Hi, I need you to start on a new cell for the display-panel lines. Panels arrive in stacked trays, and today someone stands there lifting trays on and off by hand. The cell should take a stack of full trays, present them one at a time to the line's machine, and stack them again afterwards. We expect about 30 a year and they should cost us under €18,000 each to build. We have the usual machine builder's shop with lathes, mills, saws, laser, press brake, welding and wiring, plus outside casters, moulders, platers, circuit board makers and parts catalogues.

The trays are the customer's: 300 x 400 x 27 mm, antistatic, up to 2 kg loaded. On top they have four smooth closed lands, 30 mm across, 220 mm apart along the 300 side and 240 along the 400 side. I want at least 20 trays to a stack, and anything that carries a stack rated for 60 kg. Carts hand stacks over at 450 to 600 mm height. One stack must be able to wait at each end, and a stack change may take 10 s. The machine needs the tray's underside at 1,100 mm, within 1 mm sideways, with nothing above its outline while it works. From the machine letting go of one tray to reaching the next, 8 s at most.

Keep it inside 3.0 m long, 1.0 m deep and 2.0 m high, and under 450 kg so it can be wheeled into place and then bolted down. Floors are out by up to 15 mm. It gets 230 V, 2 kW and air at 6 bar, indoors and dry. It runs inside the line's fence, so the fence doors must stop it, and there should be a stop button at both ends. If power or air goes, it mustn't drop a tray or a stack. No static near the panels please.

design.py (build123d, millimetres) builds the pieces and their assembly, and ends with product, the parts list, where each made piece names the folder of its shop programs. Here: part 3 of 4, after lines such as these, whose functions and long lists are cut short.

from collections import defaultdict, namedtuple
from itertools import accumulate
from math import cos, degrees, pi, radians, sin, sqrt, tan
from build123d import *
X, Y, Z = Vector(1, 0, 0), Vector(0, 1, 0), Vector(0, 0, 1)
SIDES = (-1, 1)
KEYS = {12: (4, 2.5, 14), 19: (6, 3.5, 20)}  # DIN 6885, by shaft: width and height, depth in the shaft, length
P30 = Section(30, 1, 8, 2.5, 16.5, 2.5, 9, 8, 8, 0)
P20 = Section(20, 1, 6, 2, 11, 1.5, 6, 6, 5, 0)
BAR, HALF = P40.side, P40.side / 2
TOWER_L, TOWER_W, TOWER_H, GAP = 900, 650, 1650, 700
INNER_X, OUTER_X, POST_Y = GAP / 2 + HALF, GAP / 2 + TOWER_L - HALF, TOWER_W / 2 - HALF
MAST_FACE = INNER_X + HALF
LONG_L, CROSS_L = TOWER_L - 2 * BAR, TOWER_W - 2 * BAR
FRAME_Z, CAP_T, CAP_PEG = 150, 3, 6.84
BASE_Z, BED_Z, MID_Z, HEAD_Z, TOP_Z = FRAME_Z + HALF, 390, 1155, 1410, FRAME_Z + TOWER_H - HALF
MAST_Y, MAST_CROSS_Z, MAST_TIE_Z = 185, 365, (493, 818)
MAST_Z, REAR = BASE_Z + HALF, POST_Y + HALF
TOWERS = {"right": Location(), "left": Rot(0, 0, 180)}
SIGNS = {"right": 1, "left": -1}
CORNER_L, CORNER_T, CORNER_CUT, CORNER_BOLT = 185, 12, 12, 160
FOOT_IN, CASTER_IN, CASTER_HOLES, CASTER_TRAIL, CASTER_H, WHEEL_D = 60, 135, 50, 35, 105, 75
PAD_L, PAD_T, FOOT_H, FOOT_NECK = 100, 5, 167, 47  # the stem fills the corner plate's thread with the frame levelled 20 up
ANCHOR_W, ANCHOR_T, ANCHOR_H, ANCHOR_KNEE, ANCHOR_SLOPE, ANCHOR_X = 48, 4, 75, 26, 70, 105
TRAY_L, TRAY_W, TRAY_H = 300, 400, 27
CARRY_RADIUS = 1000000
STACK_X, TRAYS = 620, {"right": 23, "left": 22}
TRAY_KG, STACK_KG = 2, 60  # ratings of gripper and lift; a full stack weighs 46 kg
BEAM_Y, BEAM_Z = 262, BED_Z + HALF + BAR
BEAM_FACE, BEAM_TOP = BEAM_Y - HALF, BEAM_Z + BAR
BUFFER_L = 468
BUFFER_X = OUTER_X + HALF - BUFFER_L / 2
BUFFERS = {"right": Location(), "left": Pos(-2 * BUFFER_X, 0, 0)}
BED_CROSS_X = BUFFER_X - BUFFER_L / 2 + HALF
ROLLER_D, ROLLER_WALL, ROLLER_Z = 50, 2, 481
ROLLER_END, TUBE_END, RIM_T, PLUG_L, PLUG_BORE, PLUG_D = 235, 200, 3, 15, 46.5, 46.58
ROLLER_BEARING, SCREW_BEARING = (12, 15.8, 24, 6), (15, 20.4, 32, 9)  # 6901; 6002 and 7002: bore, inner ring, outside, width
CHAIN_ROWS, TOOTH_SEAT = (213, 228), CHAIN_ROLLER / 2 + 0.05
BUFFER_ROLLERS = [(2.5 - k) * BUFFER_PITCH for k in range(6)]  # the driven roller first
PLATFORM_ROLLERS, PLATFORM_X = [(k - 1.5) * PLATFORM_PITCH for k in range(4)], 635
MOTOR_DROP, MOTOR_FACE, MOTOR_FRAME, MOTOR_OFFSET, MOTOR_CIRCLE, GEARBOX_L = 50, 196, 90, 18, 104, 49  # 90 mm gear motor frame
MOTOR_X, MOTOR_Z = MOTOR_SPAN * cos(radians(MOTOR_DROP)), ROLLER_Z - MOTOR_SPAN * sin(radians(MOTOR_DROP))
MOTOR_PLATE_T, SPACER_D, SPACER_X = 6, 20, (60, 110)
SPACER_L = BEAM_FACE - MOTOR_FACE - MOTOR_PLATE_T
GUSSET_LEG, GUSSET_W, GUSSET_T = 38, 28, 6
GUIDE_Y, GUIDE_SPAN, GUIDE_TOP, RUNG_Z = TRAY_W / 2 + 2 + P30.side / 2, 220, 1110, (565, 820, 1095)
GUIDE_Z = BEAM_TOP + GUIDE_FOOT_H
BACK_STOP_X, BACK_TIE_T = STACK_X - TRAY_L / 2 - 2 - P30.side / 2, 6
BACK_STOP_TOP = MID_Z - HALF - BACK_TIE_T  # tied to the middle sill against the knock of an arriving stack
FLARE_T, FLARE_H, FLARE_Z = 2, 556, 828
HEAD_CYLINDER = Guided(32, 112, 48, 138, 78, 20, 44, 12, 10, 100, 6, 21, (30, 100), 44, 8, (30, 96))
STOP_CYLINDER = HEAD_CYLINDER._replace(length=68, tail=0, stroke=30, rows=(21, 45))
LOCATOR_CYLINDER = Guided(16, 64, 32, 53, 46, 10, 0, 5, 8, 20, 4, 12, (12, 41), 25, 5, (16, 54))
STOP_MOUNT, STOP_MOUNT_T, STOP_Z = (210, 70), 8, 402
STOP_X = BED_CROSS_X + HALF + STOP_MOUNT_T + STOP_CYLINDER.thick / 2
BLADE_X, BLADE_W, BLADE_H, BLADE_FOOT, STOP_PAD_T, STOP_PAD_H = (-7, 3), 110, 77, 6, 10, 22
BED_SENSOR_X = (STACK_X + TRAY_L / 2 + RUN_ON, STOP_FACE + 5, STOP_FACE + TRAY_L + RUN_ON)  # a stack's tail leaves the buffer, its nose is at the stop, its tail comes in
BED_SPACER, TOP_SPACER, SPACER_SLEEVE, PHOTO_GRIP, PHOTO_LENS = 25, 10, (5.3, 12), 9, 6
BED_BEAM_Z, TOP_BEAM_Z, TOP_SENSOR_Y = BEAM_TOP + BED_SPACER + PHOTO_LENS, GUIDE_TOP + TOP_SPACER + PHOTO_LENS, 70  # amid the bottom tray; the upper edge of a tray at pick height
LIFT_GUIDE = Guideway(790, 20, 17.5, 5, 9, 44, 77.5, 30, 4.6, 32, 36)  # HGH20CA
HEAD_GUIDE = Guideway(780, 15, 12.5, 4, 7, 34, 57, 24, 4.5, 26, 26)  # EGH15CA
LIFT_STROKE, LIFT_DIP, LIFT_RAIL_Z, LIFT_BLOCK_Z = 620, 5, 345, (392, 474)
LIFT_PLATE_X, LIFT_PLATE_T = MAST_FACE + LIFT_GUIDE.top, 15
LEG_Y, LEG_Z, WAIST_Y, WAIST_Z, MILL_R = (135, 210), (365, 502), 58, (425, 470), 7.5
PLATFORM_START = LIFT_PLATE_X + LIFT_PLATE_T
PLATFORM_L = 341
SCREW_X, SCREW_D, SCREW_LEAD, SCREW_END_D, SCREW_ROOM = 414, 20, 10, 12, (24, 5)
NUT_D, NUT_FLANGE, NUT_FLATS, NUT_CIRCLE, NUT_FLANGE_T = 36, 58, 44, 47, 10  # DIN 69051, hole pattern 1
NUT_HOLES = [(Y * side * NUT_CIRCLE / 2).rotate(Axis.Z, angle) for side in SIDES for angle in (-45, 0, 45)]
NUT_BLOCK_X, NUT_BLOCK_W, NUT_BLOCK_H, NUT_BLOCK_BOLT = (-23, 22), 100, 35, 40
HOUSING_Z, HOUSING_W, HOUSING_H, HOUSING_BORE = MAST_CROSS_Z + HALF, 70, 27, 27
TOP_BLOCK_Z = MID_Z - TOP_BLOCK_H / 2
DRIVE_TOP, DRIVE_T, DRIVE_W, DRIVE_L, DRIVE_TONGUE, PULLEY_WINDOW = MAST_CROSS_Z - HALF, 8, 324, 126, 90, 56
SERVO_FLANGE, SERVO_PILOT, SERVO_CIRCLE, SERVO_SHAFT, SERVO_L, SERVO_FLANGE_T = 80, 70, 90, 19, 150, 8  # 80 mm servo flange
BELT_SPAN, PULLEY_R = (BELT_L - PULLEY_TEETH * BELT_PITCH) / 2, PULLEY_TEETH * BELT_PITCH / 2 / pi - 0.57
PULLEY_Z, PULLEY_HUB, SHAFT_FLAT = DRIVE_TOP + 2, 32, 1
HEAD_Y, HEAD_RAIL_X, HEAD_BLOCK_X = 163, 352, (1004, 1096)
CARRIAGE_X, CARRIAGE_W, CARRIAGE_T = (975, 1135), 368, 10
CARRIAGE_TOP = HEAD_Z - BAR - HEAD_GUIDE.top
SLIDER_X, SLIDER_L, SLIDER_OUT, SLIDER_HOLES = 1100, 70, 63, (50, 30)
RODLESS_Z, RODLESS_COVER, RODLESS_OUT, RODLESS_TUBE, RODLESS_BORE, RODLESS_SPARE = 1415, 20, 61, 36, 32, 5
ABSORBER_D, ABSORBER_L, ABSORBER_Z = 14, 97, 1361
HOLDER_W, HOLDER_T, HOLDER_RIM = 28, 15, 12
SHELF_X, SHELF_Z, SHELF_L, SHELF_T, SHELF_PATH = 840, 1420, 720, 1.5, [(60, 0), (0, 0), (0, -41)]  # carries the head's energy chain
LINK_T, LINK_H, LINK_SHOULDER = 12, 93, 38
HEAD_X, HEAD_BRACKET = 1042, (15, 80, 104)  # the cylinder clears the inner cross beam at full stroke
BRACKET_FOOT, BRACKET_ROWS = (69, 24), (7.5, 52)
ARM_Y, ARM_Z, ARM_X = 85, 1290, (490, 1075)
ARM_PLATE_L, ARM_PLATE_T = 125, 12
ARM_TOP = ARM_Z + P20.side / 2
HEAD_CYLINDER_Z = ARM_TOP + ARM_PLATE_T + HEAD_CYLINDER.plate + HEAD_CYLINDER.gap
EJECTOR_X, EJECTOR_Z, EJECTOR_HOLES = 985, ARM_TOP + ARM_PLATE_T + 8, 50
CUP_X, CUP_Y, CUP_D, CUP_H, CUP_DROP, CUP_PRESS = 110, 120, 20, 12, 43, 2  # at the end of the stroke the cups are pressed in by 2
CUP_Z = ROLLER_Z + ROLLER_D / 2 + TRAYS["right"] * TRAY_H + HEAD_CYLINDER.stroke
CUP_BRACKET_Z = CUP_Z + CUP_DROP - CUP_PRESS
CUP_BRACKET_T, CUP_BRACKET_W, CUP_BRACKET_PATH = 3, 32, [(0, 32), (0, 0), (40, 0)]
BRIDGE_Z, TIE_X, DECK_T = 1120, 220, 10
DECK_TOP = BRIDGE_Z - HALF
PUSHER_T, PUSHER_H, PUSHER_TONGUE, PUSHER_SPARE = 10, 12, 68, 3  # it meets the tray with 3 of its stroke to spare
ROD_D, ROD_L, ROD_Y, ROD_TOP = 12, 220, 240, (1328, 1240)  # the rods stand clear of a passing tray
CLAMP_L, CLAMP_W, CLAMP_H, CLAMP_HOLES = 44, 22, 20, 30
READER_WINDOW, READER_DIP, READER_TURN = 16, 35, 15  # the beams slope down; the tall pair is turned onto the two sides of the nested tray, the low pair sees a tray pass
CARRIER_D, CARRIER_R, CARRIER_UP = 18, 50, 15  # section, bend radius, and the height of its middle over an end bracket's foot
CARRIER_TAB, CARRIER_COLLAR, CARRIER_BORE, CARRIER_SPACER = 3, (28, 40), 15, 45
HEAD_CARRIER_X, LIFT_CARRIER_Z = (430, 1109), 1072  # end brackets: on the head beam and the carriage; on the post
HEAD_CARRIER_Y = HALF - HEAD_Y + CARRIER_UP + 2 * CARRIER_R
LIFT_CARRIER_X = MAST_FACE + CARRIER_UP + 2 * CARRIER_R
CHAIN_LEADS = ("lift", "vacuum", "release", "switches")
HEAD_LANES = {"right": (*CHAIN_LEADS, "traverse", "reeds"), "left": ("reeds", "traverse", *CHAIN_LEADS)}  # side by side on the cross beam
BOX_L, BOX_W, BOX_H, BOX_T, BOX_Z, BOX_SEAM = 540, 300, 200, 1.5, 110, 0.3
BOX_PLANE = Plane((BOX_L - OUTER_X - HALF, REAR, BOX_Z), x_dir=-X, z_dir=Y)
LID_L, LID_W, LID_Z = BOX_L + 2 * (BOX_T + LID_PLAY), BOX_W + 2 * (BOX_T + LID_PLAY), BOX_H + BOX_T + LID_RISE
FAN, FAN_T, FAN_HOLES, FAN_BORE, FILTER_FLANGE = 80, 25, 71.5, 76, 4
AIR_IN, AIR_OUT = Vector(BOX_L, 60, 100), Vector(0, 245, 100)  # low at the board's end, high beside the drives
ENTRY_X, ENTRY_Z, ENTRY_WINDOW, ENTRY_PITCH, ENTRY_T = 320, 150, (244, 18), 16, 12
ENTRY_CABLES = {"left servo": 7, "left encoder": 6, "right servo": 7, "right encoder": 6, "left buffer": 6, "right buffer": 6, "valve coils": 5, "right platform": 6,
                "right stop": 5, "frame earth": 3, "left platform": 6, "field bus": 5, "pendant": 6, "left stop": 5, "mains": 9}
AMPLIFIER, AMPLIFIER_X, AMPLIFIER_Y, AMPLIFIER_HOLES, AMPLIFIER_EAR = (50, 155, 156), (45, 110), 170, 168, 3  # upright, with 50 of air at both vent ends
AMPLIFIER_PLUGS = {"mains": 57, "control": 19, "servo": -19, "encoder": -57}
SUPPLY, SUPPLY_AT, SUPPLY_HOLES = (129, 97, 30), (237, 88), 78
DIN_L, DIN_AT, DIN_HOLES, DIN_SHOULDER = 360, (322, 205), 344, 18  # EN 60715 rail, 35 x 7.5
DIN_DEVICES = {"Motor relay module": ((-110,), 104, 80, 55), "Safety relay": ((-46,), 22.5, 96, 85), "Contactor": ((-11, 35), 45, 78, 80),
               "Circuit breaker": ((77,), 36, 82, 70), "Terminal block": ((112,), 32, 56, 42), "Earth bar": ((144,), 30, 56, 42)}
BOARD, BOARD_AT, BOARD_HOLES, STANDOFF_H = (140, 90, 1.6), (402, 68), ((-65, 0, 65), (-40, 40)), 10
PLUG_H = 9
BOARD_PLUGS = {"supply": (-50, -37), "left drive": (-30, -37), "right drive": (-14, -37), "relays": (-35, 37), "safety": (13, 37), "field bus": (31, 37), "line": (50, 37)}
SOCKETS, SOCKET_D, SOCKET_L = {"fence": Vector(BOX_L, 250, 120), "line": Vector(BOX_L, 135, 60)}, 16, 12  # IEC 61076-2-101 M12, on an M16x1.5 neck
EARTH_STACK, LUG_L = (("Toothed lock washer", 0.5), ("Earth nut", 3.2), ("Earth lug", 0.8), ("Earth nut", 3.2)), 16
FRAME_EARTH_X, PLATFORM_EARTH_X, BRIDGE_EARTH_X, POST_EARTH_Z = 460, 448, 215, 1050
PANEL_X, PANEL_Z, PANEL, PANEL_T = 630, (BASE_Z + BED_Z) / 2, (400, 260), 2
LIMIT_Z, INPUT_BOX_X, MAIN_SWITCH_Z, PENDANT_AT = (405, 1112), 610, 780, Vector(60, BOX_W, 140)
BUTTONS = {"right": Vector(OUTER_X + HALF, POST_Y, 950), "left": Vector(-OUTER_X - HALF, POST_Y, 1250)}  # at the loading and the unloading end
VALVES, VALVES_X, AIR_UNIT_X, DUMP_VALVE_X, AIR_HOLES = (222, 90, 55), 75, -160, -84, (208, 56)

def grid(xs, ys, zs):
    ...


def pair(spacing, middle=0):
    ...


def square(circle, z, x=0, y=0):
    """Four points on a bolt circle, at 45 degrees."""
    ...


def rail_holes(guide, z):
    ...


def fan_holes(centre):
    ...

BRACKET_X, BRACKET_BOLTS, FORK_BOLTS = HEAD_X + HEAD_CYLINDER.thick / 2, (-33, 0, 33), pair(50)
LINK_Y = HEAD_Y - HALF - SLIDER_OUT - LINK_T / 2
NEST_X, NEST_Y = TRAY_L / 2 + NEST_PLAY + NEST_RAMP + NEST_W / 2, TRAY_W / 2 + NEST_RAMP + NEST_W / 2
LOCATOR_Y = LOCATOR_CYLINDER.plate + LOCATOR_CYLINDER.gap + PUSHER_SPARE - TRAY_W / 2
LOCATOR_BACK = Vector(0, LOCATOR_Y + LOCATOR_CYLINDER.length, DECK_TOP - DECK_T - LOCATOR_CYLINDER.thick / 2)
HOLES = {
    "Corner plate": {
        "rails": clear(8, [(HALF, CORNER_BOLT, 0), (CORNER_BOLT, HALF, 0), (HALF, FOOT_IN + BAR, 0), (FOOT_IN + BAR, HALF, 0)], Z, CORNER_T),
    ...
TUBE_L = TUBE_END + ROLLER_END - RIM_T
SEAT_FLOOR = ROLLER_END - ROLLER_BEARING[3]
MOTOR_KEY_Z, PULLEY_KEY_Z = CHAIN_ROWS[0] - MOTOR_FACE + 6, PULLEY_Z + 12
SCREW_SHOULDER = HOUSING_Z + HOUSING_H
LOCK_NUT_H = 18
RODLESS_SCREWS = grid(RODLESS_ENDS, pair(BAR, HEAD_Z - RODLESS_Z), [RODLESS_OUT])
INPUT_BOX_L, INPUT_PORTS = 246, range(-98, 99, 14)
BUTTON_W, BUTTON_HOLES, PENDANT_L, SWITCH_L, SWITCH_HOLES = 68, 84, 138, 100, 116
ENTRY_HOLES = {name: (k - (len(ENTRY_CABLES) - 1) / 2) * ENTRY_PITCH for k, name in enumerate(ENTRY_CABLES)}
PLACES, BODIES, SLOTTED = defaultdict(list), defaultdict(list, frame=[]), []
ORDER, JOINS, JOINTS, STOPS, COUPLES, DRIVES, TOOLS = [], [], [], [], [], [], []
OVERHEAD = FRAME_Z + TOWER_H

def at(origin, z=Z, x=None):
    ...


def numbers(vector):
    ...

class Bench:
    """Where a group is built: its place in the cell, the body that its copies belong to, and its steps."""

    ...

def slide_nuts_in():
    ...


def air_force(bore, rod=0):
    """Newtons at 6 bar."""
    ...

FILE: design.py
def build_corner(tower, x, y, turn):
    out = X if x == OUTER_X else -X
    corner = Pos(x + out.X * HALF, y + HALF * y / POST_Y, FRAME_Z - CORNER_T) * Rot(0, 0, turn)
    tower.put("Corner plate", corner, -Z * 50)
    tower.on(corner).fasten("Cap screw M8x22", HOLES["Corner plate"]["rails"], True)
    caster = tower.on(at((corner * Pos(CASTER_IN, CASTER_IN)).position, Z, out))
    caster.step([caster.copy("Caster"), caster.copy("Caster wheel", at((CASTER_TRAIL, 0, WHEEL_D / 2 - CASTER_H), Y))], -Z * 30)  # it swivels and rolls when the feet are raised
    for y in pair(CASTER_HOLES):
        caster.screws("Button screw M6x12", grid(pair(CASTER_HOLES), [y], [-4]), -Z, None, Y * y, -Z * CASTER_H)
    floor = at((corner * Pos(FOOT_IN, FOOT_IN, CORNER_T - FRAME_Z)).position, Z, out)
    foot = tower.group("foot", -Z * 30).on(floor)
    stem = foot.put("Levelling foot", Pos(0, 0, PAD_T))
    foot.put("Nut M16", at((0, 0, ANCHOR_H), -Z), Z * 100)
    foot.put("Floor bracket", Location(), X * 80)
    foot.put("Nut M16", Pos(0, 0, ANCHOR_H + ANCHOR_T), Z * 100)
    JOINS.append([stem, tower.put("Foot pad", floor, -Z * 10), "rests"])


def build_mast(tower):
    mast = tower.group("mast", Z * OVERHEAD)
    mast.profile("Mast cross rail", (INNER_X, HALF - MAST_Y, MAST_CROSS_Z), Y)
    cross_rail = Bench(mast.place, mast.body, mast.steps[0]["steps"])  # the stub slides in ahead of the rail's slot nuts
    cross_rail.profile("Mast stub", (INNER_X, 0, MAST_Z), Z, Y * 250)
    for side in SIDES:
        mast.profile("Mast upright", (INNER_X, side * MAST_Y, MAST_Z), Z, Z * 250)
        for z in MAST_TIE_Z:
            mast.profile("Mast tie", (INNER_X, side * (MAST_Y + HALF), z), Y * side, Z * 700)
    for z in (BASE_Z, MID_Z):
        mast.profile("Mast sill", (INNER_X, -CROSS_L / 2, z), Y, Y * TOWER_W)


def build_frame(tower):
    """Up to the middle rails."""
    down = Z * OVERHEAD
    for y in pair(2 * POST_Y):
        tower.profile("Inner post", (INNER_X, y, FRAME_Z), Z, down)
        tower.profile("Long rail", (MAST_FACE, y, BASE_Z), X, down)
        tower.profile("Outer post", (OUTER_X, y, FRAME_Z), Z, down)
        if y < 0:
            build_mast(tower)
    for z in (BASE_Z, BED_Z):
        tower.profile("Cross rail", (OUTER_X, -CROSS_L / 2, z), Y, down)
    bed = tower.group("bed frame", down)
    bed.profile("Cross rail", (BED_CROSS_X, -CROSS_L / 2, BED_Z), Y)
    for y in pair(2 * POST_Y):
        bed.profile("Bed rail", (MAST_FACE, y, BED_Z), X, X * 500)
        tower.profile("Long rail", (MAST_FACE, y, MID_Z), X, down)
    for x, y, turn in ((INNER_X, -POST_Y, 0), (OUTER_X, -POST_Y, 90), (OUTER_X, POST_Y, 180), (INNER_X, POST_Y, 270)):
        build_corner(tower, x, y, turn)


def build_roller(zone, name, x, strips):
    """Its own z runs toward the sprockets; gives the sprocket head."""
    roller = zone.group("roller", Z * OVERHEAD).on(at((x, 0, ROLLER_Z), Y, -X))
    turning = roller.on(body=name)
    tube = turning.put("Roller tube", Pos(0, 0, TUBE_END - TUBE_L))
    head = turning.put("Sprocket head", Pos(0, 0, TUBE_END), Z * 30)
    cap = turning.put("Roller cap", at((0, 0, TUBE_END - TUBE_L), -Z), -Z * 30)
    JOINS.extend([[head, tube, "press"], [cap, tube, "press"]])
    for side, hub in ((1, head), (-1, cap)):
        inner, outer = roller.unit("Roller bearing inner ring", "Roller bearing outer ring", name, at((0, 0, side * SEAT_FLOOR), Z * side), Z * side * 30)
        if side > 0:
            axle = roller.put("Roller axle", Location(), -Z * 500)
        JOINS.extend([[inner, axle, "press"], [outer, hub, "press"]])  # the inner ring is a push fit, held by its balls
    JOINS.extend([axle, strip, "rests"] for strip in strips)
    zone.joint(name, "hinge", name, (x, 0, ROLLER_Z), Y)
    return head


def build_rollers(zone, name, rollers, strips, chain):
    """The gear motor hangs toward the zone's middle from the first roller, and slides along the beam to tension its chain."""
    inward = -1 if rollers[0] > 0 else 1
    shaft = Vector(rollers[0] + inward * MOTOR_X, MOTOR_FACE, MOTOR_Z)
    drive = zone.group("roller drive", Z * 12, -Y * 10, Z * OVERHEAD)
    drive.put("Roller motor plate", at(shaft + Y * MOTOR_PLATE_T * (inward > 0), -Y * inward, X * inward))
    motor = drive.on(at(shaft, Y, -X))
    unit = motor.unit("Gear motor", "Gear motor shaft", name + " motor", Location(), -Z * 50)
    motor.screws("Cap screw M6x55", square(MOTOR_CIRCLE, -GEARBOX_L, y=-MOTOR_OFFSET), -Z)
    motor.on(body=name + " motor").put("Key 4x4", Pos(0, 0, MOTOR_KEY_Z), -X * 10, Z * 30)
    rotor = motor.on(Pos(0, 0, CHAIN_ROWS[0] - MOTOR_FACE), name + " motor")
    sprocket = rotor.put("Motor sprocket", Location(), Z * 30)
    rotor.screws("Hub screw with thread lock", [(0, 6 - SHAFT_FLAT + 8, 9)], Y)
    bolts = [Vector(shaft.X + inward * x, MOTOR_FACE, BEAM_Z - HALF) for x in SPACER_X]
    drive.step([drive.copy("Motor spacer", at(p + Y * MOTOR_PLATE_T, Y)) for p in bolts], Y * 50)
    zone.screws("Cap screw M8x55", bolts, -Y, MOTOR_PLATE_T + SPACER_L)
    zone.joint(name + " feed", "hinge", name + " motor", shaft, Y)
    DRIVES.append({"joint": name + " feed", "by": unit, "rated": 4, "peak": 4.4, "speed": 460})
    heads = [build_roller(zone, f"{name} roller {k + 1}", x, strips) for k, x in enumerate(rollers)]
    wheels = [(name + " feed", sprocket, Vector(shaft.X, 0, MOTOR_Z)), *((f"{name} roller {k + 1}", head, Vector(x, 0, ROLLER_Z)) for k, (x, head) in enumerate(zip(rollers, heads)))]
    for k, ((driver, first, a), (follower, second, b)) in enumerate(zip(wheels, wheels[1:])):
        band = zone.wind(chain if k else "Motor chain", at(a + Y * CHAIN_ROWS[k % 2], Y, b - a))
        COUPLES.append({"follows": follower, "drive": driver, "between": [second, first], "belt": band})


def build_bed_side(zone, kind, side, start, caps, move, gussets=()):
    """Gives a beam and its axle strip; x = 0 lies amid the rollers."""
    cheek = zone.group("bed side", move)
    beam = cheek.profile(kind + " beam", (start, side * BEAM_Y, BEAM_Z), X)
    inside = cheek.on(at((0, side * BEAM_FACE, ROLLER_Z), -Y * side, X * side))
    strip = inside.put(kind + " axle strip", Location(), Z * 20)
    inside.fasten("Strip screw with thread lock", HOLES[kind + " axle strip"]["beam"], True)
    for x in gussets:
        place = at((x, side * BEAM_FACE, BED_Z + HALF), Z, -X * side)
        cheek.put("Gusset", place, -Z * 50)
        cheek.on(place).screws("Cap screw M6x16", [(0, GUSSET_T, HALF)], Y, GUSSET_T)
        zone.on(place).screws("Cap screw M6x16", [(0, HALF, GUSSET_T)], Z, GUSSET_T)  # from above, before the rollers go in
    for x in caps:
        cap_beam(cheek, beam, x, side)
    return beam, strip


def cap_beam(zone, beam, x, side):
    out = (X * x).normalized()
    JOINS.append([zone.put("Beam cap", at((x, side * BEAM_Y, BEAM_Z), out, Y), out * 15), beam, "press"])


def build_ladder(ladder, upright, z):
    for x in pair(GUIDE_SPAN):
        ladder.profile(upright, (x, 0, z), Z, *[Z * 800] * (x > 0))
        if x < 0:
            for rung in RUNG_Z:
                ladder.profile("Guide rung", (x + P30.side / 2, 0, rung), X, Z * 600)


def build_guide(zone, middle, side, flare):
    """A ladder on two feet."""
    guide = zone.group("guide", Z * OVERHEAD).on(Pos(middle, side * GUIDE_Y, 0))
    build_ladder(guide.on(at((0, 0, 0), Z, -X * side)), "Guide upright", GUIDE_Z)
    if flare:
        plate = guide.on(at((GUIDE_SPAN / 2 + P30.side / 2, -side * P30.side / 2, FLARE_Z), Y * side, X))
        plate.put("Lead-in plate", Location(), X * 20)
        plate.fasten("Button screw M5x8", HOLES["Lead-in plate"]["upright"], True)
    for x in pair(GUIDE_SPAN):
        place = at((x, side * (BEAM_Y - GUIDE_Y), BEAM_TOP), Z, -X * side)
        guide.put("Guide foot", place, -Z * 40)
        guide.on(place).fasten("Button screw M5x12", HOLES["Guide foot"]["ear"], True)
        guide.on(place).fasten("Button screw M8x25", HOLES["Guide foot"]["upright"])
        zone.on(Pos(middle, side * GUIDE_Y, 0) * place).fasten("Cap screw M8x35", HOLES["Guide foot"]["beam"], True)


def build_photo_sensor(bench, spacer=0):
    if spacer:
        bench.put(f"Spacer sleeve {spacer}", Location(), Z * 40)
    bench.put("Photo sensor", Pos(0, 0, spacer), Z * 20)
    grip = spacer + PHOTO_GRIP
    bench.screws({0: "Cap screw M5x16", TOP_SPACER: "Cap screw M5x25", BED_SPACER: "Cap screw M5x45"}[spacer], [(0, 0, grip)], Z, grip)


def build_chain_bracket(bench, slots=True):
    bench.put("Chain bracket", Location(), Z * 30)
    bench.screws("Button screw M5x12", grid(pair(BAR), [0], [CARRIER_TAB]), Z, CARRIER_TAB if slots else None)


def build_frame_earth(bench, slots=True):
    bench.put("Frame earth terminal", Location(), Z * 20)
    bench.screws("Button screw M6x12", [(0, 0, 2)], Z, 2 if slots else None)


def build_buffer(tower, name):
    """The outer roller zone and its stack stop; it faces the same way in both towers."""
    c, on_rail = STOP_CYLINDER, at((BED_CROSS_X + HALF, 0, BED_Z), X, Y)
    mount = tower.group("stack stop", Z * OVERHEAD)
    mount.put("Stop mount", on_rail)
    stop = mount.on(Pos(STOP_X, 0, STOP_Z))
    stop.cylinder(name + " stack stop", ("Stop cylinder", "Stop cylinder rod"), name + " stop", c.stroke, Z, air_force(c.bore), 100, X * 30)
    stop.screws("Cap screw M6x55", grid([c.thick / 2], pair(2 * c.spread), [-row for row in c.rows]), X)
    top = stop.on(Pos(0, 0, c.gap + c.plate), name + " stop")
    blade = top.put("Stop blade", Location(), Z * 20)
    top.fasten("Blade screw with thread lock", HOLES["Stop blade"]["cylinder"])
    JOINS.append([top.put("Stop pad", Pos(BLADE_X[1], 0, BLADE_H), X * 30), blade, "glue"])
    tower.on(on_rail).fasten("Cap screw M8x18", HOLES["Stop mount"]["rail"], True)

    zone, ends = tower.on(Pos(BUFFER_X, 0, 0)), pair(BUFFER_L - 2 * CAP_T)
    strips = [build_bed_side(zone, "Buffer", side, ends[0], ends, Z * OVERHEAD, pair(BUFFER_L - BAR))[1] for side in SIDES]
    build_rollers(zone, name + " buffer", BUFFER_ROLLERS, strips, "Buffer chain")
    for x in BED_SENSOR_X:
        build_photo_sensor(tower.on(at((x, BEAM_Y, BEAM_TOP), Z, -Y)), BED_SPACER)
    for side in SIDES:
        build_guide(zone, 0, side, True)


def build_rail(bench, piece, guide, screw, *away, first=0):
    bench.put(piece, Location(), Z * 30)
    bench.screws(screw, rail_holes(guide, guide.seat)[first:], Z, guide.seat, *away)


def build_pulley(bench, piece, shaft, *moves):
    bench.put("Key {0}x{0}".format(KEYS[shaft][0]), Pos(0, 0, PULLEY_KEY_Z), -X * 10, *moves)
    pulley = bench.put(piece, Pos(0, 0, PULLEY_Z), *moves)
    bench.screws("Hub screw with thread lock", [(shaft / 2 - SHAFT_FLAT + 8, 0, PULLEY_Z + 4)], X)
    return pulley


def build_lift_screw(tower, name):
    """The ball screw keeps its nut; all else goes on over its lower end. Gives the screw, its nut, its pulley and an upper bumper."""
    spindle, body = tower.group("lift screw", X * 100, Z * OVERHEAD).on(Pos(SCREW_X, 0, 0)), name + " lift screw"
    holder = spindle.on(Pos(0, 0, WAIST_Z[1]), name + " platform")
    screw, nut = spindle.copy("Ball screw", Pos(0, 0, SCREW_SHOULDER), body), holder.copy("Ball nut", Pos(0, 0, NUT_BLOCK_H))
    spindle.step([screw, nut])
    holder.put("Nut block", Location(), -Z * 180)
    holder.screws("Button screw M6x20", [p + Z * (NUT_BLOCK_H + NUT_FLANGE_T) for p in NUT_HOLES], Z)
    bumper, _ = (holder.put("Bumper", Pos(hole.at), Z * 20) for hole in HOLES["Nut block"]["bumpers"])
    spindle.put("Bearing cover", Pos(0, 0, SCREW_SHOULDER), -Z * 80)
    for k in (1, 2):
        outer, inner = spindle.unit("Thrust bearing outer ring", "Thrust bearing inner ring", body, Pos(0, 0, SCREW_SHOULDER - k * SCREW_BEARING[3]), -Z * 80)
        JOINS.append([inner, screw, "press"])  # the journals are k5, drawn at nominal size
    spindle.put("Thrust housing", Pos(0, 0, HOUSING_Z), -Z * 80)
    spindle.on(Pos(0, 0, SCREW_SHOULDER)).fasten("Button screw M4x12", HOLES["Bearing cover"]["housing"])
    spindle.on(body=body).put("Bearing lock nut", Pos(0, 0, SCREW_SHOULDER - 2 * SCREW_BEARING[3] - LOCK_NUT_H), -Z * 60)
    pulley = build_pulley(spindle.on(body=body), "Screw pulley", SCREW_END_D, -Z * 40)
    tower.on(Pos(SCREW_X, 0, HOUSING_Z)).fasten("Cap screw M8x35", HOLES["Thrust housing"]["rail"], True, -X * 100)
    spindle.joint(body, "hinge", body, (0, 0, SCREW_SHOULDER), Z)
    return screw, nut, pulley, bumper


UNDER_DRIVE = Pos(SCREW_X, 0, DRIVE_TOP - DRIVE_T)


def build_lift_drive(tower, name, driven):
    """The servo on its plate; gives the servo and a lower bumper. The belt is tensioned from below, with the platform set down on these bumpers."""
    drive, rotor = tower.group("lift drive", X * 100, Z * OVERHEAD), name + " servo rotor"
    drive.put("Drive plate", UNDER_DRIVE)
    motor = drive.on(Pos(SCREW_X + BELT_SPAN, 0, 0))
    servo = motor.unit("Lift servo", "Lift servo shaft", rotor, Pos(0, 0, DRIVE_TOP - DRIVE_T), -Z * 50)
    motor.screws("Cap screw M6x25", square(SERVO_CIRCLE, DRIVE_TOP - DRIVE_T - SERVO_FLANGE_T), -Z)
    motor.step([motor.copy("Lock nut M6", Pos(p)) for p in square(SERVO_CIRCLE, DRIVE_TOP)], Z * 40)
    pulley = build_pulley(motor.on(body=rotor), "Servo pulley", SERVO_SHAFT, Z * 40)
    bumpers = [drive.on(UNDER_DRIVE).put("Lower bumper", Pos(hole.at), Z * 20) for hole in HOLES["Drive plate"]["bumpers"]]
    tower.on(UNDER_DRIVE).fasten("Cap screw M8x18", HOLES["Drive plate"]["rail"], True)
    belt = tower.wind("Lift belt", Pos(SCREW_X, 0, PULLEY_Z + 18))
    motor.joint(rotor, "hinge", rotor, (0, 0, DRIVE_TOP), Z)
    return servo, bumpers[0], {"follows": rotor, "drive": name + " lift screw", "between": [pulley, driven], "belt": belt}

def build_lift(tower, name):
    """The inner roller zone rises as a whole on the mast."""
    lift, body = name + " lift", name + " platform"
    for y in pair(2 * MAST_Y):
        build_rail(tower.on(at((MAST_FACE, y, LIFT_RAIL_Z), X, Z)), "Lift rail", LIFT_GUIDE, "Cap screw M5x20", Z * 10, X * TOWER_H)
    rear = tower.way(Y).Y
    for z in LIMIT_Z:  # they sense the lift plate across 3 of air: the lower one homes the lift, the upper one trips at 610
        switch = tower.on(at((INNER_X, rear * (MAST_Y - HALF), z), -Y * rear, X))
        switch.put("Limit switch", Location(), Z * 30, -X * 150)
        switch.screws("Cap screw M5x20", [(0, 0, 11)], Z, 11, -X * 100)
    platform, back = tower.on(body=body), at((LIFT_PLATE_X, 0, BEAM_Z), X, Y)
    for p in grid([MAST_FACE], pair(2 * MAST_Y), LIFT_BLOCK_Z):  # each straight off its arbor
        platform.put("Lift rail block", at(p, X, Z), Z * OVERHEAD)
    screw, nut, pulley, top_bumper = build_lift_screw(tower, name)
    servo, low_bumper, belt = build_lift_drive(tower, name, pulley)

    cradle = platform.group("platform", X * 40, Z * OVERHEAD)
    zone, start = cradle.on(Pos(PLATFORM_X, 0, 0)), PLATFORM_START - PLATFORM_X
    beams, strips = zip(*[build_bed_side(zone, "Platform", side, start, (), Y * side * 30) for side in SIDES])
    cradle.profile("Platform tie", (PLATFORM_START + PLATFORM_L - HALF, -BEAM_FACE, BEAM_Z - HALF), Y, X * 60)
    for beam, side in zip(beams, SIDES):
        cap_beam(zone, beam, start + PLATFORM_L, side)
    plate = cradle.put("Lift plate", back, -X * 30)
    cradle.on(back).fasten("Cap screw M8x35", HOLES["Lift plate"]["beams"])
    build_frame_earth(cradle.on(at((PLATFORM_EARTH_X, rear * BEAM_Y, BEAM_TOP), Z, -Y * rear)))
    platform.on(back).fasten("Cap screw M5x20", HOLES["Lift plate"]["blocks"])  # the second rail is tightened last, as the platform is run along the first
    platform.on(Pos(SCREW_X, 0, WAIST_Z[1])).fasten("Cap screw M6x50", HOLES["Nut block"]["plate"])
    back_stop = tower.group("back stop", Z * OVERHEAD)
    build_ladder(back_stop.on(at((BACK_STOP_X, 0, 0), Z, Y)), "Back stop upright", DRIVE_TOP)
    build_photo_sensor(back_stop.on(Pos(BACK_STOP_X, rear * TOP_SENSOR_Y, GUIDE_TOP)), TOP_SPACER)
    build_photo_sensor(back_stop.on(at((BACK_STOP_X, rear * (GUIDE_SPAN + P30.side) / 2, BED_BEAM_Z), Y * rear, X)))  # the bottom tray is home
    tower.on(UNDER_DRIVE).fasten("Button screw M8x25", HOLES["Drive plate"]["back stop"])
    build_rollers(platform.on(Pos(PLATFORM_X, 0, 0)), body, PLATFORM_ROLLERS, strips, "Platform chain")
    for side in SIDES:
        build_guide(platform, STACK_X, side, False)

    outer, inner = tower.unit("Top bearing outer ring", "Top bearing inner ring", name + " lift screw", Pos(SCREW_X, 0, TOP_BLOCK_Z + 1), Z * 30)
    top = tower.on(Pos(SCREW_X, 0, TOP_BLOCK_Z))
    top_block = top.put("Top bearing block", Location(), Z * 50)
    JOINS.append([inner, screw, "press"])
    top.fasten("Cap screw M6x55", HOLES["Top bearing block"]["sill"], True)
    retainers = [hole.at - Z for hole in HOLES["Top bearing block"]["retainers"]]  # the outer ring floats between them and its shoulder
    top.step([top.copy("Retaining washer", Pos(p)) for p in retainers], -Z * 20)
    top.screws("Button screw M4x8", retainers, -Z)
    for y in pair(GUIDE_SPAN):
        tie = tower.on(Pos(BACK_STOP_X, y, BACK_STOP_TOP))
        tower.hammer_nuts(6, [(INNER_X, y, MID_Z - HALF)], -Z, -X * 150, Z * 800)
        tie.put("Back stop tie", Location(), X * 60, Z * 700)
        tie.fasten("Cap screw M6x16", HOLES["Back stop tie"]["sill"], False, -X * 150, Z * 800)
        tie.fasten("Button screw M8x25", HOLES["Back stop tie"]["upright"])
    post = tower.on(at((MAST_FACE, rear * POST_Y, LIFT_CARRIER_Z), X, Z))
    post.hammer_nuts(5, grid(pair(BAR), [0], [0]), Z)
    build_chain_bracket(post, slots=False)
    build_chain_bracket(platform.on(at((LIFT_CARRIER_X, rear * (BEAM_Y + HALF), BEAM_Z), Y * rear, Z)))

    tower.joint(lift, "slide", body, (SCREW_X, 0, WAIST_Z[1]), Z, range=[-LIFT_DIP, LIFT_STROKE])
    STOPS.extend([{"joint": lift, "at": -LIFT_DIP, "between": [plate, low_bumper]}, {"joint": lift, "at": LIFT_STROKE, "between": [top_bumper, top_block]}])
    COUPLES.extend([{"follows": name + " lift screw", "drive": lift, "ratio": -360 / SCREW_LEAD, "between": [screw, nut], "unit": True}, belt])
    DRIVES.append({"joint": lift, "by": servo, "rated": 1300, "peak": 3900, "speed": 150, "brake": True})  # 2.39 and 7.16 N m on a lead of 10, at 87%
    TOOLS.append({"on": f"Roller tube-{len(PLACES['Roller tube']) - 2}", "at": numbers(tower.point((PLATFORM_X + PLATFORM_ROLLERS[1], 0, ROLLER_Z))), "payload_kg": STACK_KG})


def build_gripper(carriage, name):
    """The guided cylinder, and the two arms that hold four cups over the stack."""
    c, body = HEAD_CYLINDER, name + " gripper"
    cylinder = carriage.on(at((HEAD_X, 0, HEAD_CYLINDER_Z), -Z, -X))
    cylinder.cylinder(name + " head lift", ("Head cylinder", "Head cylinder rod"), body, c.stroke, Z, air_force(c.bore, c.bore / 2), 200, -Z * 150)
    cylinder.screws("Cap screw M6x60", grid([c.thick / 2], pair(2 * c.spread), [-row for row in c.rows]), X)
    gripper, top = carriage.group("gripper", -Z * 60, body=body), Pos(HEAD_X, 0, ARM_TOP)
    gripper.put("Arm plate", top)
    gripper.put("Ejector", Pos(EJECTOR_X, 0, ARM_TOP + ARM_PLATE_T), Z * 20)
    gripper.screws("Cap screw M4x25", grid([EJECTOR_X], pair(EJECTOR_HOLES), [ARM_TOP + ARM_PLATE_T + 16]), Z)
    arms = [gripper.profile("Gripper arm", (ARM_X[0], y, ARM_Z), X, -Z * 20) for y in pair(2 * ARM_Y)]
    gripper.on(top).fasten("Cap screw M4x16", HOLES["Arm plate"]["arms"], True)
    for side in SIDES:
        for x in pair(2 * CUP_X, STACK_X):
            bracket = gripper.on(at((x, side * (ARM_Y + P20.side / 2), CUP_BRACKET_Z), Z, Y * side))
            bracket.put("Cup bracket", Location(), X * 20)
            bracket.fasten("Bracket screw with thread lock", HOLES["Cup bracket"]["arm"], True)
            holder = bracket.on(Pos(HOLES["Cup bracket"]["stem"][0].at))
            stem = holder.put("Cup stem", at((0, 0, 0), Z, X * side), -Z * 50)  # its inlet faces the ejector
            holder.put("Stem nut", Pos(0, 0, CUP_BRACKET_T), Z * 40)
            JOINS.append([holder.put("Suction cup", Pos(0, 0, -CUP_DROP), -Z * 20), stem, "press"])  # stretched over a barb
    carriage.on(top, body).fasten("Cap screw M8x20", HOLES["Arm plate"]["cylinder"])
    TOOLS.append({"on": arms[0], "at": numbers(carriage.point((STACK_X, 0, CUP_Z))), "payload_kg": TRAY_KG})


def build_end_stop(head, face, out, stop):
    """A shock absorber on a cross beam; it is screwed in or out to set the end of the traverse, and locked by its nut."""
    place = at((face, LINK_Y, ABSORBER_Z), out, Z.cross(out))
    head.hammer_nuts(6, grid([face], [LINK_Y], pair(BAR, HEAD_Z)), out)
    holder = head.group("end stop", out * 60, -Z * 100).on(place)
    holder.put("Absorber holder")
    absorber = holder.put("Shock absorber", Pos(0, 0, abs(stop - face)), Z * ABSORBER_L)
    holder.put("Absorber nut", Pos(0, 0, HOLDER_T), Z * ABSORBER_L)
    head.on(place).fasten("Cap screw M6x25", HOLES["Absorber holder"]["beam"])
    return absorber


def build_head(tower, name):
    head, body = tower.group("head", Z * 700), name + " carriage"
    head.profile("Head cross beam", (INNER_X, -CROSS_L / 2, HEAD_Z), Y)
    for side in SIDES:
        head.profile("Head beam", (MAST_FACE, side * HEAD_Y, HEAD_Z), X, Y * side * 200)
    head.profile("Head cross beam", (OUTER_X, -CROSS_L / 2, HEAD_Z), Y, Y * TOWER_W)
    for y in pair(2 * HEAD_Y):
        build_rail(head.on(at((HEAD_RAIL_X, y, HEAD_Z - BAR), -Z, X)), "Head rail", HEAD_GUIDE, "Cap screw M4x16", first=1)  # the first hole lies under the cross beam
    absorbers = [build_end_stop(head, OUTER_X - HALF, -X, SLIDER_X + SLIDER_L / 2), build_end_stop(head, MAST_FACE, X, SLIDER_X - SLIDER_L / 2 - STACK_X)]
    shelf = head.on(at((SHELF_X, HALF - HEAD_Y, SHELF_Z), Z, Y))
    shelf.put("Cable shelf", Location(), Z * 80)
    shelf.fasten("Button screw M5x8", HOLES["Cable shelf"]["beam"], True)
    build_chain_bracket(head.on(at((HEAD_CARRIER_X[0], HALF - HEAD_Y, HEAD_Z + HALF), Y, X)))
    rodless = head.on(at((SLIDER_X, HEAD_Y - HALF, RODLESS_Z), -Y, X))
    rodless.cylinder(name + " traverse", ("Rodless cylinder", "Rodless slider"), body, STACK_X, -X, air_force(RODLESS_BORE), 500, Y * 100, own_stops=False)
    rodless.screws("Cap screw M6x70", RODLESS_SCREWS, Z, RODLESS_OUT)

    carriage = head.on(body=body)
    for x in HEAD_BLOCK_X:
        carriage.step([carriage.copy("Head rail block", at((x, y, HEAD_Z - BAR), -Z, X)) for y in pair(2 * HEAD_Y)], X * 300)
    plate = carriage.on(Pos(HEAD_X, 0, CARRIAGE_TOP - CARRIAGE_T))
    plate.put("Carriage plate", Location(), -Z * 30)
    plate.fasten("Cap screw M4x14", HOLES["Carriage plate"]["blocks"])
    fork = carriage.put("Drive fork", Pos(SLIDER_X, LINK_Y, CARRIAGE_TOP), -Y * 20, Z * 130)
    STOPS.extend({"joint": name + " traverse", "at": end, "between": [fork, absorber]} for end, absorber in zip((0, STACK_X), absorbers))
    plate.fasten("Cap screw M6x20", HOLES["Carriage plate"]["fork"])
    link = carriage.on(at((SLIDER_X, LINK_Y + LINK_T / 2, CARRIAGE_TOP), -Y, X))
    link.put("Slider link", Location(), Y * 130)
    link.fasten("Cap screw M5x20", HOLES["Slider link"]["slider"])
    carriage.put("Cylinder bracket", at((BRACKET_X, 0, CARRIAGE_TOP), X, Y), Z * 130)
    plate.fasten("Cap screw M6x20", HOLES["Carriage plate"]["bracket"])
    tow = carriage.on(Pos(HEAD_CARRIER_X[1], HEAD_CARRIER_Y, CARRIAGE_TOP + BRACKET_FOOT[1]))
    tow.step([tow.copy(f"Spacer sleeve {CARRIER_SPACER}", Pos(x, 0, 0)) for x in pair(BAR)], Z * 130)
    tow.put("Chain bracket", Pos(0, 0, CARRIER_SPACER), Z * 80)
    tow.screws("Cap screw M5x55", grid(pair(BAR), [0], [CARRIER_SPACER + CARRIER_TAB]), Z)
    build_gripper(carriage, name)


def build_tower(cell, name):
    tower = cell.on(TOWERS[name])
    build_frame(tower)
    build_lift(tower, name)
    build_buffer(cell.on(BUFFERS[name]), name)
    build_head(tower, name)
    for y in pair(2 * POST_Y):
        tower.profile("Long rail", (MAST_FACE, y, TOP_Z), X, Z * 60)
    for x in (INNER_X, OUTER_X):
        tower.profile("Cross rail", (x, -CROSS_L / 2, TOP_Z), Y, Z * 60)


def build_sensor_post(bench, face, out, top, turn=0):
    """A rod clamped to a profile's side, with a sensor that looks down across the trays' way."""
    foot = bench.on(at(face, out, Z.cross(out)))
    foot.put("Rod clamp", Location(), Y * 60)
    foot.fasten("Cap screw M5x30", HOLES["Rod clamp"]["fixing"], True)
    axis, outward = Vector(face[0], face[1], 0) + out * (CLAMP_W / 2), Y.rotate(Axis.Z, turn) * (face[1] / ROD_Y)
    bench.put("Sensor rod", Pos(axis + Z * (top - ROD_L)), Z * ROD_L)
    pinch = [(0, 0, (CLAMP_W + ROD_D) / 2 + 8)]
    foot.screws("Set screw M5x8", pinch, Z, None, Y * 700)
    place = at(axis + Z * (top - CLAMP_H / 2) - outward * (CLAMP_W / 2), outward, Z.cross(outward))
    head = bench.group("sensor head", Z * 40).on(place)
    head.put("Rod clamp")
    head.put("Bridge sensor", Location(), -Z * 20)
    head.fasten("Cap screw M5x30", HOLES["Rod clamp"]["fixing"])
    bench.on(place).screws("Set screw M5x8", pinch, Z)


def build_bridge(cell):
    bridge, c = cell.group("bridge", Z * 800), LOCATOR_CYLINDER
    bridge.profile("Bridge rail", (-GAP / 2, POST_Y, BRIDGE_Z), X)
    for side in SIDES:
        bridge.profile("Cross rail", (side * TIE_X, -CROSS_L / 2, BRIDGE_Z), Y, X * side * 200)
    bridge.profile("Bridge rail", (-GAP / 2, -POST_Y, BRIDGE_Z), X, X * GAP)
    deck = bridge.on(Pos(0, 0, DECK_TOP - DECK_T))
    deck.put("Bridge plate", Location(), -Z * 30)
    deck.fasten("Cap screw M8x20", HOLES["Bridge plate"]["rails"], True)
    build_frame_earth(bridge.on(at((BRIDGE_EARTH_X, -POST_Y, DECK_TOP - DECK_T), -Z, -X)), slots=False)  # it earths the nest strips
    for place in (at((-NEST_X, 0, DECK_TOP), Z, Y), at((NEST_X, 0, DECK_TOP), Z, -Y), Pos(0, NEST_Y, DECK_TOP)):
        bridge.put("Nest strip", place, Z * 50)
        bridge.on(place).fasten("Cap screw M4x14", HOLES["Nest strip"]["plate"])
    face = Vector(0, -TRAY_W / 2, LOCATOR_BACK.Z)
    cylinder = bridge.on(at((0, LOCATOR_Y, face.Z), -Y, -Z))
    cylinder.cylinder("bridge locator", ("Locator cylinder", "Locator cylinder rod"), "locator", c.stroke, Z, air_force(c.bore, c.bore / 2), 50, X * 30, out=PUSHER_SPARE)
    cylinder.screws("Cap screw M4x40", grid([c.thick / 2], pair(2 * c.spread), [-row for row in c.rows]), X)
    pusher = bridge.on(at(face, -Y, X), "locator")
    pusher.put("Pusher", Location(), Y * 100)
    pusher.fasten("Cap screw M5x16", HOLES["Pusher"]["cylinder"])
    for place in TOWERS.values():
        build_sensor_post(cell.on(place), (TIE_X - HALF, ROD_Y, BRIDGE_Z), -X, ROD_TOP[0], -READER_TURN)
        build_sensor_post(cell.on(place), (GAP / 2, -ROD_Y, MID_Z), -X, ROD_TOP[1])


def build_earth_stud(bench, hole, toward):
    """The lug points toward its wire."""
    bench.fasten("Earth stud", [hole])
    level = BOX_T
    for piece, height in EARTH_STACK:
        bench.put(piece, at(hole.at + hole.way * level, hole.way, -toward), hole.way * 20)
        level += height


def build_clinch_nuts(bench, sheet, holes):
    for hole in holes:
        JOINS.append([bench.put("Clinch nut", at(hole.at, -hole.way), -hole.way * 20), sheet, "press"])


def build_control_box(cell):
    corner, holes = Location(BOX_PLANE), HOLES["Control box"]
    box, hung = cell.group("control box", Y * 300).on(corner), cell.on(corner)
    shell = box.put("Control box")
    for hole in holes["board"]:
        JOINS.append([box.put("Standoff", Pos(hole.at), -Z * 20), shell, "press"])
    build_clinch_nuts(box, shell, holes["drives"] + holes["outlet"] + holes["lid"])
    box.put("Cable entry", Pos(ENTRY_X, BOX_W, ENTRY_Z), Y * 20)
    box.fasten("Button screw M4x12", holes["entry"])
    for hole in holes["earth"]:
        build_earth_stud(box, hole, -Z)
    for p in SOCKETS.values():
        box.put("Panel socket", at(p, X), X * 20)
        box.put("Socket nut", at(p - X * BOX_T, -X), -X * 20)
    box.put("Fan", at(AIR_IN - X * BOX_T, -X, Y), -X * 20, Z * 250)
    for centre, out in ((AIR_IN, X), (AIR_OUT, -X)):
        box.put("Air filter", at(centre, out, Z), out * 20)
        box.screws("Button screw M4x12", fan_holes(centre + out * FILTER_FLANGE), out)
    box.put("Power supply", Pos(*SUPPLY_AT, BOX_T), Z * 250)
    box.fasten("Button screw M4x8", holes["supply"])
    gear = box.group("switchgear", -X * 20, Z * 250).on(Pos(*DIN_AT, BOX_T))
    rail = gear.put("DIN rail")
    for name, (places, *_) in DIN_DEVICES.items():
        JOINS.extend([gear.put(name, Pos(x, 0, 0), X * DIN_L), rail, "clamp"] for x in places)  # by its spring clip
    box.fasten("Button screw M4x8", holes["DIN rail"])
    box.step([box.copy("Nut M4", Pos(hole.at + Z * (BOX_T + 1))) for hole in holes["DIN rail"]], Z * 20)
    board = box.on(Pos(*BOARD_AT, STANDOFF_H))
    board.put("Control board", Location(), Z * 250)
    board.fasten("Cap screw M3x8", HOLES["Control board"]["standoffs"])
    for x in AMPLIFIER_X:
        box.put("Servo drive", Pos(x, AMPLIFIER_Y, BOX_T), Z * 250)
    box.screws("Button screw M4x8", [hole.at + Z * (BOX_T + AMPLIFIER_EAR) for hole in holes["drives"]], Z)
    hung.fasten("Button screw M6x12", holes["rail"], True)
    shut = at(((BOX_L - LID_L) / 2, (BOX_W + LID_W) / 2, LID_Z), -Z, X)
    lid = hung.group("lid", Z * 50).on(shut)
    lid.put("Box lid")
    build_earth_stud(lid, HOLES["Box lid"]["earth"][0], X)
    for hole in HOLES["Box lid"]["box"]:
        hung.on(shut).fasten("Button screw M4x8", [hole])
    JOINS.append([hung.put("Operator pendant", at(PENDANT_AT, Y, X), Y * 30), shell, "magnet"])  # parked; at work it hangs outside the fence, at the loading place


def build_controls(cell):
    build_control_box(cell)
    place = at((PANEL_X, REAR, PANEL_Z), Y, -X)
    panel = cell.group("air panel", Y * 100).on(place)
    panel.put("Air panel")
    for piece, x, group in (("Valve terminal", VALVES_X, "valves"), ("Dump valve", DUMP_VALVE_X, "dump valve"), ("Filter regulator", AIR_UNIT_X, "air unit")):
        panel.put(piece, Pos(x, 0, PANEL_T), Z * 20)
        panel.fasten("Button screw M4x8", HOLES["Air panel"][group])
    cell.on(place).screws("Button screw M6x12", [hole.at + Z * PANEL_T for hole in HOLES["Air panel"]["rails"]], Z, PANEL_T)

    for side in SIDES:
        inputs = cell.on(at((side * INPUT_BOX_X, REAR, MID_Z), Y, -X))
        inputs.put("Input box", Location(), Z * 20)
        inputs.screws("Cap screw M5x25", grid(pair(INPUT_BOX_L - 16), [0], [16]), Z, 16)
        build_frame_earth(cell.on(at((side * FRAME_EARTH_X, REAR, MID_Z), Y, Z)))
    post = cell.on(at((GAP / 2, -POST_Y, POST_EARTH_Z), -X, -Z))
    post.hammer_nuts(6, [(0, 0, 0)], Z)
    build_frame_earth(post, slots=False)
    for p in BUTTONS.values():
        out = X if p.X > 0 else -X
        button = cell.on(at(p, out, Z.cross(out)))
        button.hammer_nuts(6, grid([0], pair(BUTTON_HOLES), [0]), Z)
        button.put("Emergency stop button", Location(), Z * 20)
        button.screws("Button screw M6x12", grid([0], pair(BUTTON_HOLES), [4]), Z)
    switch = cell.on(at((-OUTER_X, REAR, MAIN_SWITCH_Z), Y, -X))
    switch.put("Main switch", Location(), Z * 20)
    switch.screws("Button screw M6x12", grid([0], pair(SWITCH_HOLES), [4]), Z, 4)


def load_trays(cell):
    """The trays only lie on the rollers, on each other or in the nest, or stick to the cups."""
    bed, free = ROLLER_Z + ROLLER_D / 2, dict(about=[0, 1, 0], loose=True)
    for name, place in TOWERS.items():
        tower, body = cell.on(place), name + " stack"
        stack = tower.group("stack", X * 900, body=body)
        trays = [stack.put("Tray", Pos(STACK_X, 0, bed + k * TRAY_H), *[Z * 30] * (k > 0)) for k in range(TRAYS["left"])]
        JOINS.extend([upper, lower, "rests"] for lower, upper in zip(trays, trays[1:]))
        platform = tower.on(body=name + " platform")
        if name == "right":
            platform.joint(body, "slide", body, (STACK_X, 0, bed), X, range=[0, 900], loose=True)
            top = Vector(STACK_X, 0, bed + (TRAYS[name] - 1) * TRAY_H)
            stack.on(body="top tray").put("Tray", Pos(top), Z * 30)
            stack.joint("top tray", "slide", "top tray", top, Z, range=[0, HEAD_CYLINDER.stroke], loose=True, after={"right traverse": STACK_X})
        else:
            platform.joint(body, "turn-slide", body, (CARRY_RADIUS + STACK_X, 0, bed), X, range={"slide": [0, 900], "turn": [0, 1]}, **free)
    cell.on(body="nest tray").put("Tray", Pos(0, 0, DECK_TOP), Z * 300)
    cell.joint("nest tray", "turn-slide", "nest tray", (0, 0, DECK_TOP + CARRY_RADIUS), Z, range={"slide": [0, 300], "turn": [0, 1]}, **free)
    cell.on(body="held tray").put("Tray", Pos(STACK_X, 0, CUP_Z - TRAY_H), -Z * 10, -Y * 600)
    cell.on(body="right gripper").joint("held tray", "turn-slide", "held tray", (STACK_X, 0, CUP_Z + CARRY_RADIUS), -Z, range={"slide": [0, HEAD_CYLINDER.stroke], "turn": [0, 1]},
                                        after={"right stack": 900}, **free)


def build_cell():
    cell = Bench(Location(), "frame", ORDER)
    for name in TOWERS:
        build_tower(cell, name)
    build_bridge(cell)
    for post in ("Inner post", "Outer post"):
        for k, place in enumerate(PLACES[post]):
            JOINS.append([cell.put("Post cap", place * Pos(0, 0, TOWER_H - CAP_T), Z * 20), f"{post}-{k + 1}", "press"])
    build_controls(cell)
    load_trays(cell)
    slide_nuts_in()


def copies(name, piece):
    return [place * piece for place in PLACES[name]]


# ---------------------------------------------------------------- cables and tubes
CABLES = []  # fixed runs are tied to the slots and to each other every 200; the ties and push-in fittings are left out
CORD, TUBE, CHAIN, WIRE = "black rubber", "dark grey plastic", "black plastic", "grey plastic"
LIVE, NEUTRAL, EARTH = "#7a4a2a plastic", "blue plastic", "green plastic"
CORE = 3  # one core of 1.5 mm2, good for 16 A
BEND, LANE = 3.2, 8  # bend radius in diameters; pitch of cables side by side


def route(d, finish, *legs):
    """Each leg is a body and the corners of the cable's way on it, where a fourth number is a bend radius; between two legs the cable hangs free."""
    through = []
    for body, *corners in legs:
        points, radii = [Vector(tuple(p)[:3]) for p in corners], [(*p, BEND * d)[3] for p in corners]
        ways = [(b - a).normalized() for a, b in zip(points, points[1:])]
        marks = [(points[0], ways[0])]
        for p, radius, u, v in zip(points[1:], radii[1:], ways, [*ways[1:], ways[-1]]):
            back = radius * tan(radians(u.get_angle(v)) / 2)
            for mark in ((p - u * back, u), (p + v * back, v)):
                marks += [mark] * ((mark[0] - marks[-1][0]).length > 0.1)
        through += [[body, numbers(p), numbers(way)] for p, way in marks]
    CABLES.append({"d": d, "finish": finish, "through": through})


def fixed(d, finish, *corners):
    route(d, finish, ("frame", *corners))


def way(start, *moves):
    """Corners from a start; each move names the coordinates that change."""
    corners = [tuple(start)]
    for move in moves:
        corners.append(tuple(move.get(axis, old) for axis, old in zip("xyz", corners[-1])))
    return corners


def to(**coordinates):
    return coordinates


def then(corners, *moves):
    return [*corners[:-1], *way(corners[-1], *moves)]


def boxed(corners):
    return [tuple(BOX_PLANE.from_local_coords(p)) for p in corners]


def turned_to(s, corners):
    """From the right tower to the one on side s."""
    return [(s * x, s * y, *rest) for x, y, *rest in corners]


def mirrored_to(s, corners):
    return [(s * x, *rest) for x, *rest in corners]


def terminal(device, x, row, k=0):
    """Rows 1 and -1 lie on a device's upper and lower shoulder, row 0 on its front."""
    places, _, length, height = DIN_DEVICES[device]
    return Vector(DIN_AT[0] + places[k] + x, DIN_AT[1] + row * (length / 2 - 3), BOX_T + height - DIN_SHOULDER * (row != 0))


def on_supply(x):
    return Vector(SUPPLY_AT[0] + x, SUPPLY_AT[1] + SUPPLY[1] / 2 - 8, BOX_T + SUPPLY[2])


def on_drive(name, plug, x=0, y=0):
    return Vector(AMPLIFIER_X[name == "right"] + x, AMPLIFIER_Y + AMPLIFIER_PLUGS[plug] + y, BOX_T + AMPLIFIER[2])


def on_board(socket):
    return Vector(BOARD_AT) + Vector(*BOARD_PLUGS[socket], STANDOFF_H + BOARD[2] + PLUG_H)


def jumper(d, finish, a, b, z):
    fixed(d, finish, *boxed(way(a, to(z=z), to(x=b.X, y=b.Y), to(z=b.Z))))


def leave(name, start, *moves):
    """From a terminal in the box up through the cable's grommet."""
    x = ENTRY_X + ENTRY_HOLES[name]
    return boxed(way(start, *(moves or [to(z=ENTRY_Z)]), to(x=x, y=BOX_W - 25, z=ENTRY_Z), to(y=BOX_W + ENTRY_T + 30)))


def lane(k):
    """The trunk lies behind the rear inner posts and the bridge, five cables to a layer; gives x on the right post, y, and z at the bed rail and at the bridge."""
    off = LANE * (k % 5 - 2)
    return INNER_X + off, REAR + 6 + LANE * (k // 5), BED_Z + off, BRIDGE_Z - 4 + off


def off_box(name, start, *moves):
    """On along the top of the box, to its inner end."""
    return then(leave(name, start, *moves), to(y=REAR + 99 - LANE * list(ENTRY_CABLES).index(name)), to(x=BOX_PLANE.origin.X + 20))


def left_x(k):
    return -lane(k)[0] - LANE


def to_right(k, corners):
    """From the box up the left post and behind the bridge."""
    x, y, low, high = lane(k)
    return then(corners, to(z=low), to(x=-500, y=y), to(x=left_x(k)), to(z=high), to(x=x))


def port(s, k):
    """From a socket of an input box toward the inner post: the first eight at the bridge's height, the others to the top of a loom that hangs behind the post."""
    start = (s * (INPUT_BOX_X + INPUT_PORTS[k]), REAR + 20, MID_Z - 8)
    if k < 8:
        return way(start, to(y=REAR + 37 + 4 * k))
    column, row = k % 4, k // 4 - 2
    return way(start, to(y=REAR + 38 + 5 * column), to(z=MID_Z - BAR - 5 * row), to(x=s * (INNER_X + 5 * row) - 25))


def head_chain(name, d, finish, before, after, *legs, y=0, z=0):
    """Through the head's energy chain, which lies on its side on the shelf; y and z are the lead's place in it. The bend moves with the carriage"""
    s, r, z = SIGNS[name], CARRIER_R - y, HEAD_Z + HALF + z
    (start, end), (near, far) = (x + CARRIER_COLLAR[1] for x in HEAD_CARRIER_X), pair(2 * r, HEAD_CARRIER_Y - CARRIER_R)
    lead_in = [*before, (start - 35, near, z)] if before else [(start, near, z)]
    lead_out = way((end - 24, far, z), *after) if after else [(end, far, z)]
    route(d, finish, ("frame", *turned_to(s, [*lead_in, (start + 20, near, z)])), (name + " carriage", *turned_to(s, [(end, near, z), (end + r, near, z, r), (end + r, far, z, r), *lead_out])), *legs)


def lift_chain(name, d, finish, before, after, y=0):
    """Through the lift's energy chain, which hangs from the rear inner post. The bend moves with the platform"""
    s, x, top, low = SIGNS[name], MAST_FACE + CARRIER_UP, LIFT_CARRIER_Z + CARRIER_COLLAR[0], BEAM_Z + CARRIER_COLLAR[0]
    near, far = POST_Y + y, BEAM_Y + HALF + CARRIER_UP + y
    bend = [(x, near, low), (x, near, low - CARRIER_R, CARRIER_R), (LIFT_CARRIER_X, far, low - CARRIER_R, CARRIER_R)]
    lead_in = then(before, to(x=s * x, y=near)) if before else [(s * x, near, top)]
    route(d, finish, ("frame", *lead_in, (s * x, near, top - 1)), (name + " platform", *mirrored_to(s, bend + way((LIFT_CARRIER_X, far, low), *after)[bool(after):])))


def over_head(name, lead, y):
    """From behind the inner post along the top of the cross beam to y, clear of the head cylinder at full stroke."""
    z, x = HEAD_Z + BAR + 4, INNER_X - 17 + 7 * HEAD_LANES[name].index(lead)
    return mirrored_to(SIGNS[name], way((x, REAR + 6, MID_Z + (70 if lead in CHAIN_LEADS else 160)), to(z=z - 70), to(x=x + 44, z=z), to(y=260), to(x=x, y=200), to(y=y)))


def wire_mains():
    """Supply cord, main switch, terminal block, breaker; then the 24 V supply, and through two contactors in series the motor relays and both drives."""
    gland = Vector(-OUTER_X, REAR + 30, MAIN_SWITCH_Z - SWITCH_L / 2)
    fixed(ENTRY_CABLES["mains"], CORD, *way(gland - X * 18, to(z=680), to(x=-OUTER_X - 28, y=REAR + 14, z=600), to(z=4.5), to(y=REAR + 110)))
    fixed(ENTRY_CABLES["mains"], CORD, *then(leave("mains", terminal("Terminal block", 0, 0)), to(x=gland.X + 4, y=REAR + 14), to(z=600), to(x=gland.X + 18, y=gland.Y, z=680), to(z=gland.Z)))
    for pole, finish in zip(SIDES, (LIVE, NEUTRAL)):
        x, z = 4 * pole, 96 + 2 * pole
        jumper(CORE, finish, terminal("Terminal block", x, 1), terminal("Circuit breaker", -x, 1), z)
        jumper(CORE, finish, terminal("Circuit breaker", 9 + x, -1), on_supply(52 - x), z)
        jumper(CORE, finish, terminal("Circuit breaker", x - 9, -0.8), terminal("Contactor", -x, -1, 1), z)
        jumper(CORE, finish, terminal("Contactor", x, 1, 1), terminal("Contactor", -x, 1), z)
        jumper(CORE, finish, terminal("Contactor", x - 15, -1), terminal("Motor relay module", 20 - x, -1), z + 8)
        for k, name in enumerate(TOWERS):
            jumper(CORE, finish, terminal("Contactor", x + 15 * k, -0.85 - 0.15 * pole), on_drive(name, "mains", y=-5 - x), 170 + 8 * k)


def wire_earth():
    """The supply cord's earth goes to the box's stud and to the earth bar, and from there to each unit by a core of its own; the motors' earth cores end on the drives and the relay module."""
    mains, to_lid = (hole.at + hole.way * 7 - Z * LUG_L for hole in HOLES["Control box"]["earth"])
    stud = HOLES["Box lid"]["earth"][0].at
    jumper(CORE, EARTH, terminal("Terminal block", 6, -1), terminal("Earth bar", -4, -1), 60)
    jumper(CORE, EARTH, terminal("Earth bar", 6, -1), on_supply(40), 110)
    jumper(CORE, EARTH, terminal("Terminal block", -6, -1), mains, 118)
    jumper(CORE, EARTH, terminal("Earth bar", -10, 1), terminal("Motor relay module", 44, 0.75), 110)
    for k, name in enumerate(TOWERS):
        jumper(CORE, EARTH, terminal("Earth bar", 10 * k, 1), on_drive(name, "mains", y=9), 174 + 8 * k)
    fixed(CORE, EARTH, *boxed(way(to_lid, to(z=70), to(x=BOX_L - 50), to(z=LID_Z - 7), to(x=stud.X + (BOX_L - LID_L) / 2 + LUG_L))))
    lug, high = Vector(FRAME_EARTH_X, REAR + 1.6, MID_Z - LUG_L), lane(3)[3]
    trunk = to_right(3, off_box("frame earth", terminal("Earth bar", 0, 0), to(z=140)))[:-2]
    fixed(CORE, EARTH, *then(trunk, to(z=high - LANE), to(x=-lug.X - 5, y=lug.Y), to(z=lug.Z)))
    fixed(CORE, EARTH, *way((-lug.X, lug.Y, lug.Z), to(z=high), to(x=lug.X), to(z=lug.Z)))
    fixed(CORE, EARTH, *way((BRIDGE_EARTH_X + LUG_L, -POST_Y, DECK_TOP - DECK_T - 1.6), to(x=GAP / 2 - 1.6), to(z=POST_EARTH_Z + LUG_L)))  # bridge plate to right tower
    for name, s in SIGNS.items():
        bond = way((s * (lug.X - 5), lug.Y, lug.Z), to(z=lug.Z - 10))
        lift_chain(name, CORE, EARTH, bond, [to(z=BEAM_TOP + 11), to(x=PLATFORM_EARTH_X, z=BEAM_TOP + 2), to(y=BEAM_Y + LUG_L)], -3.5)
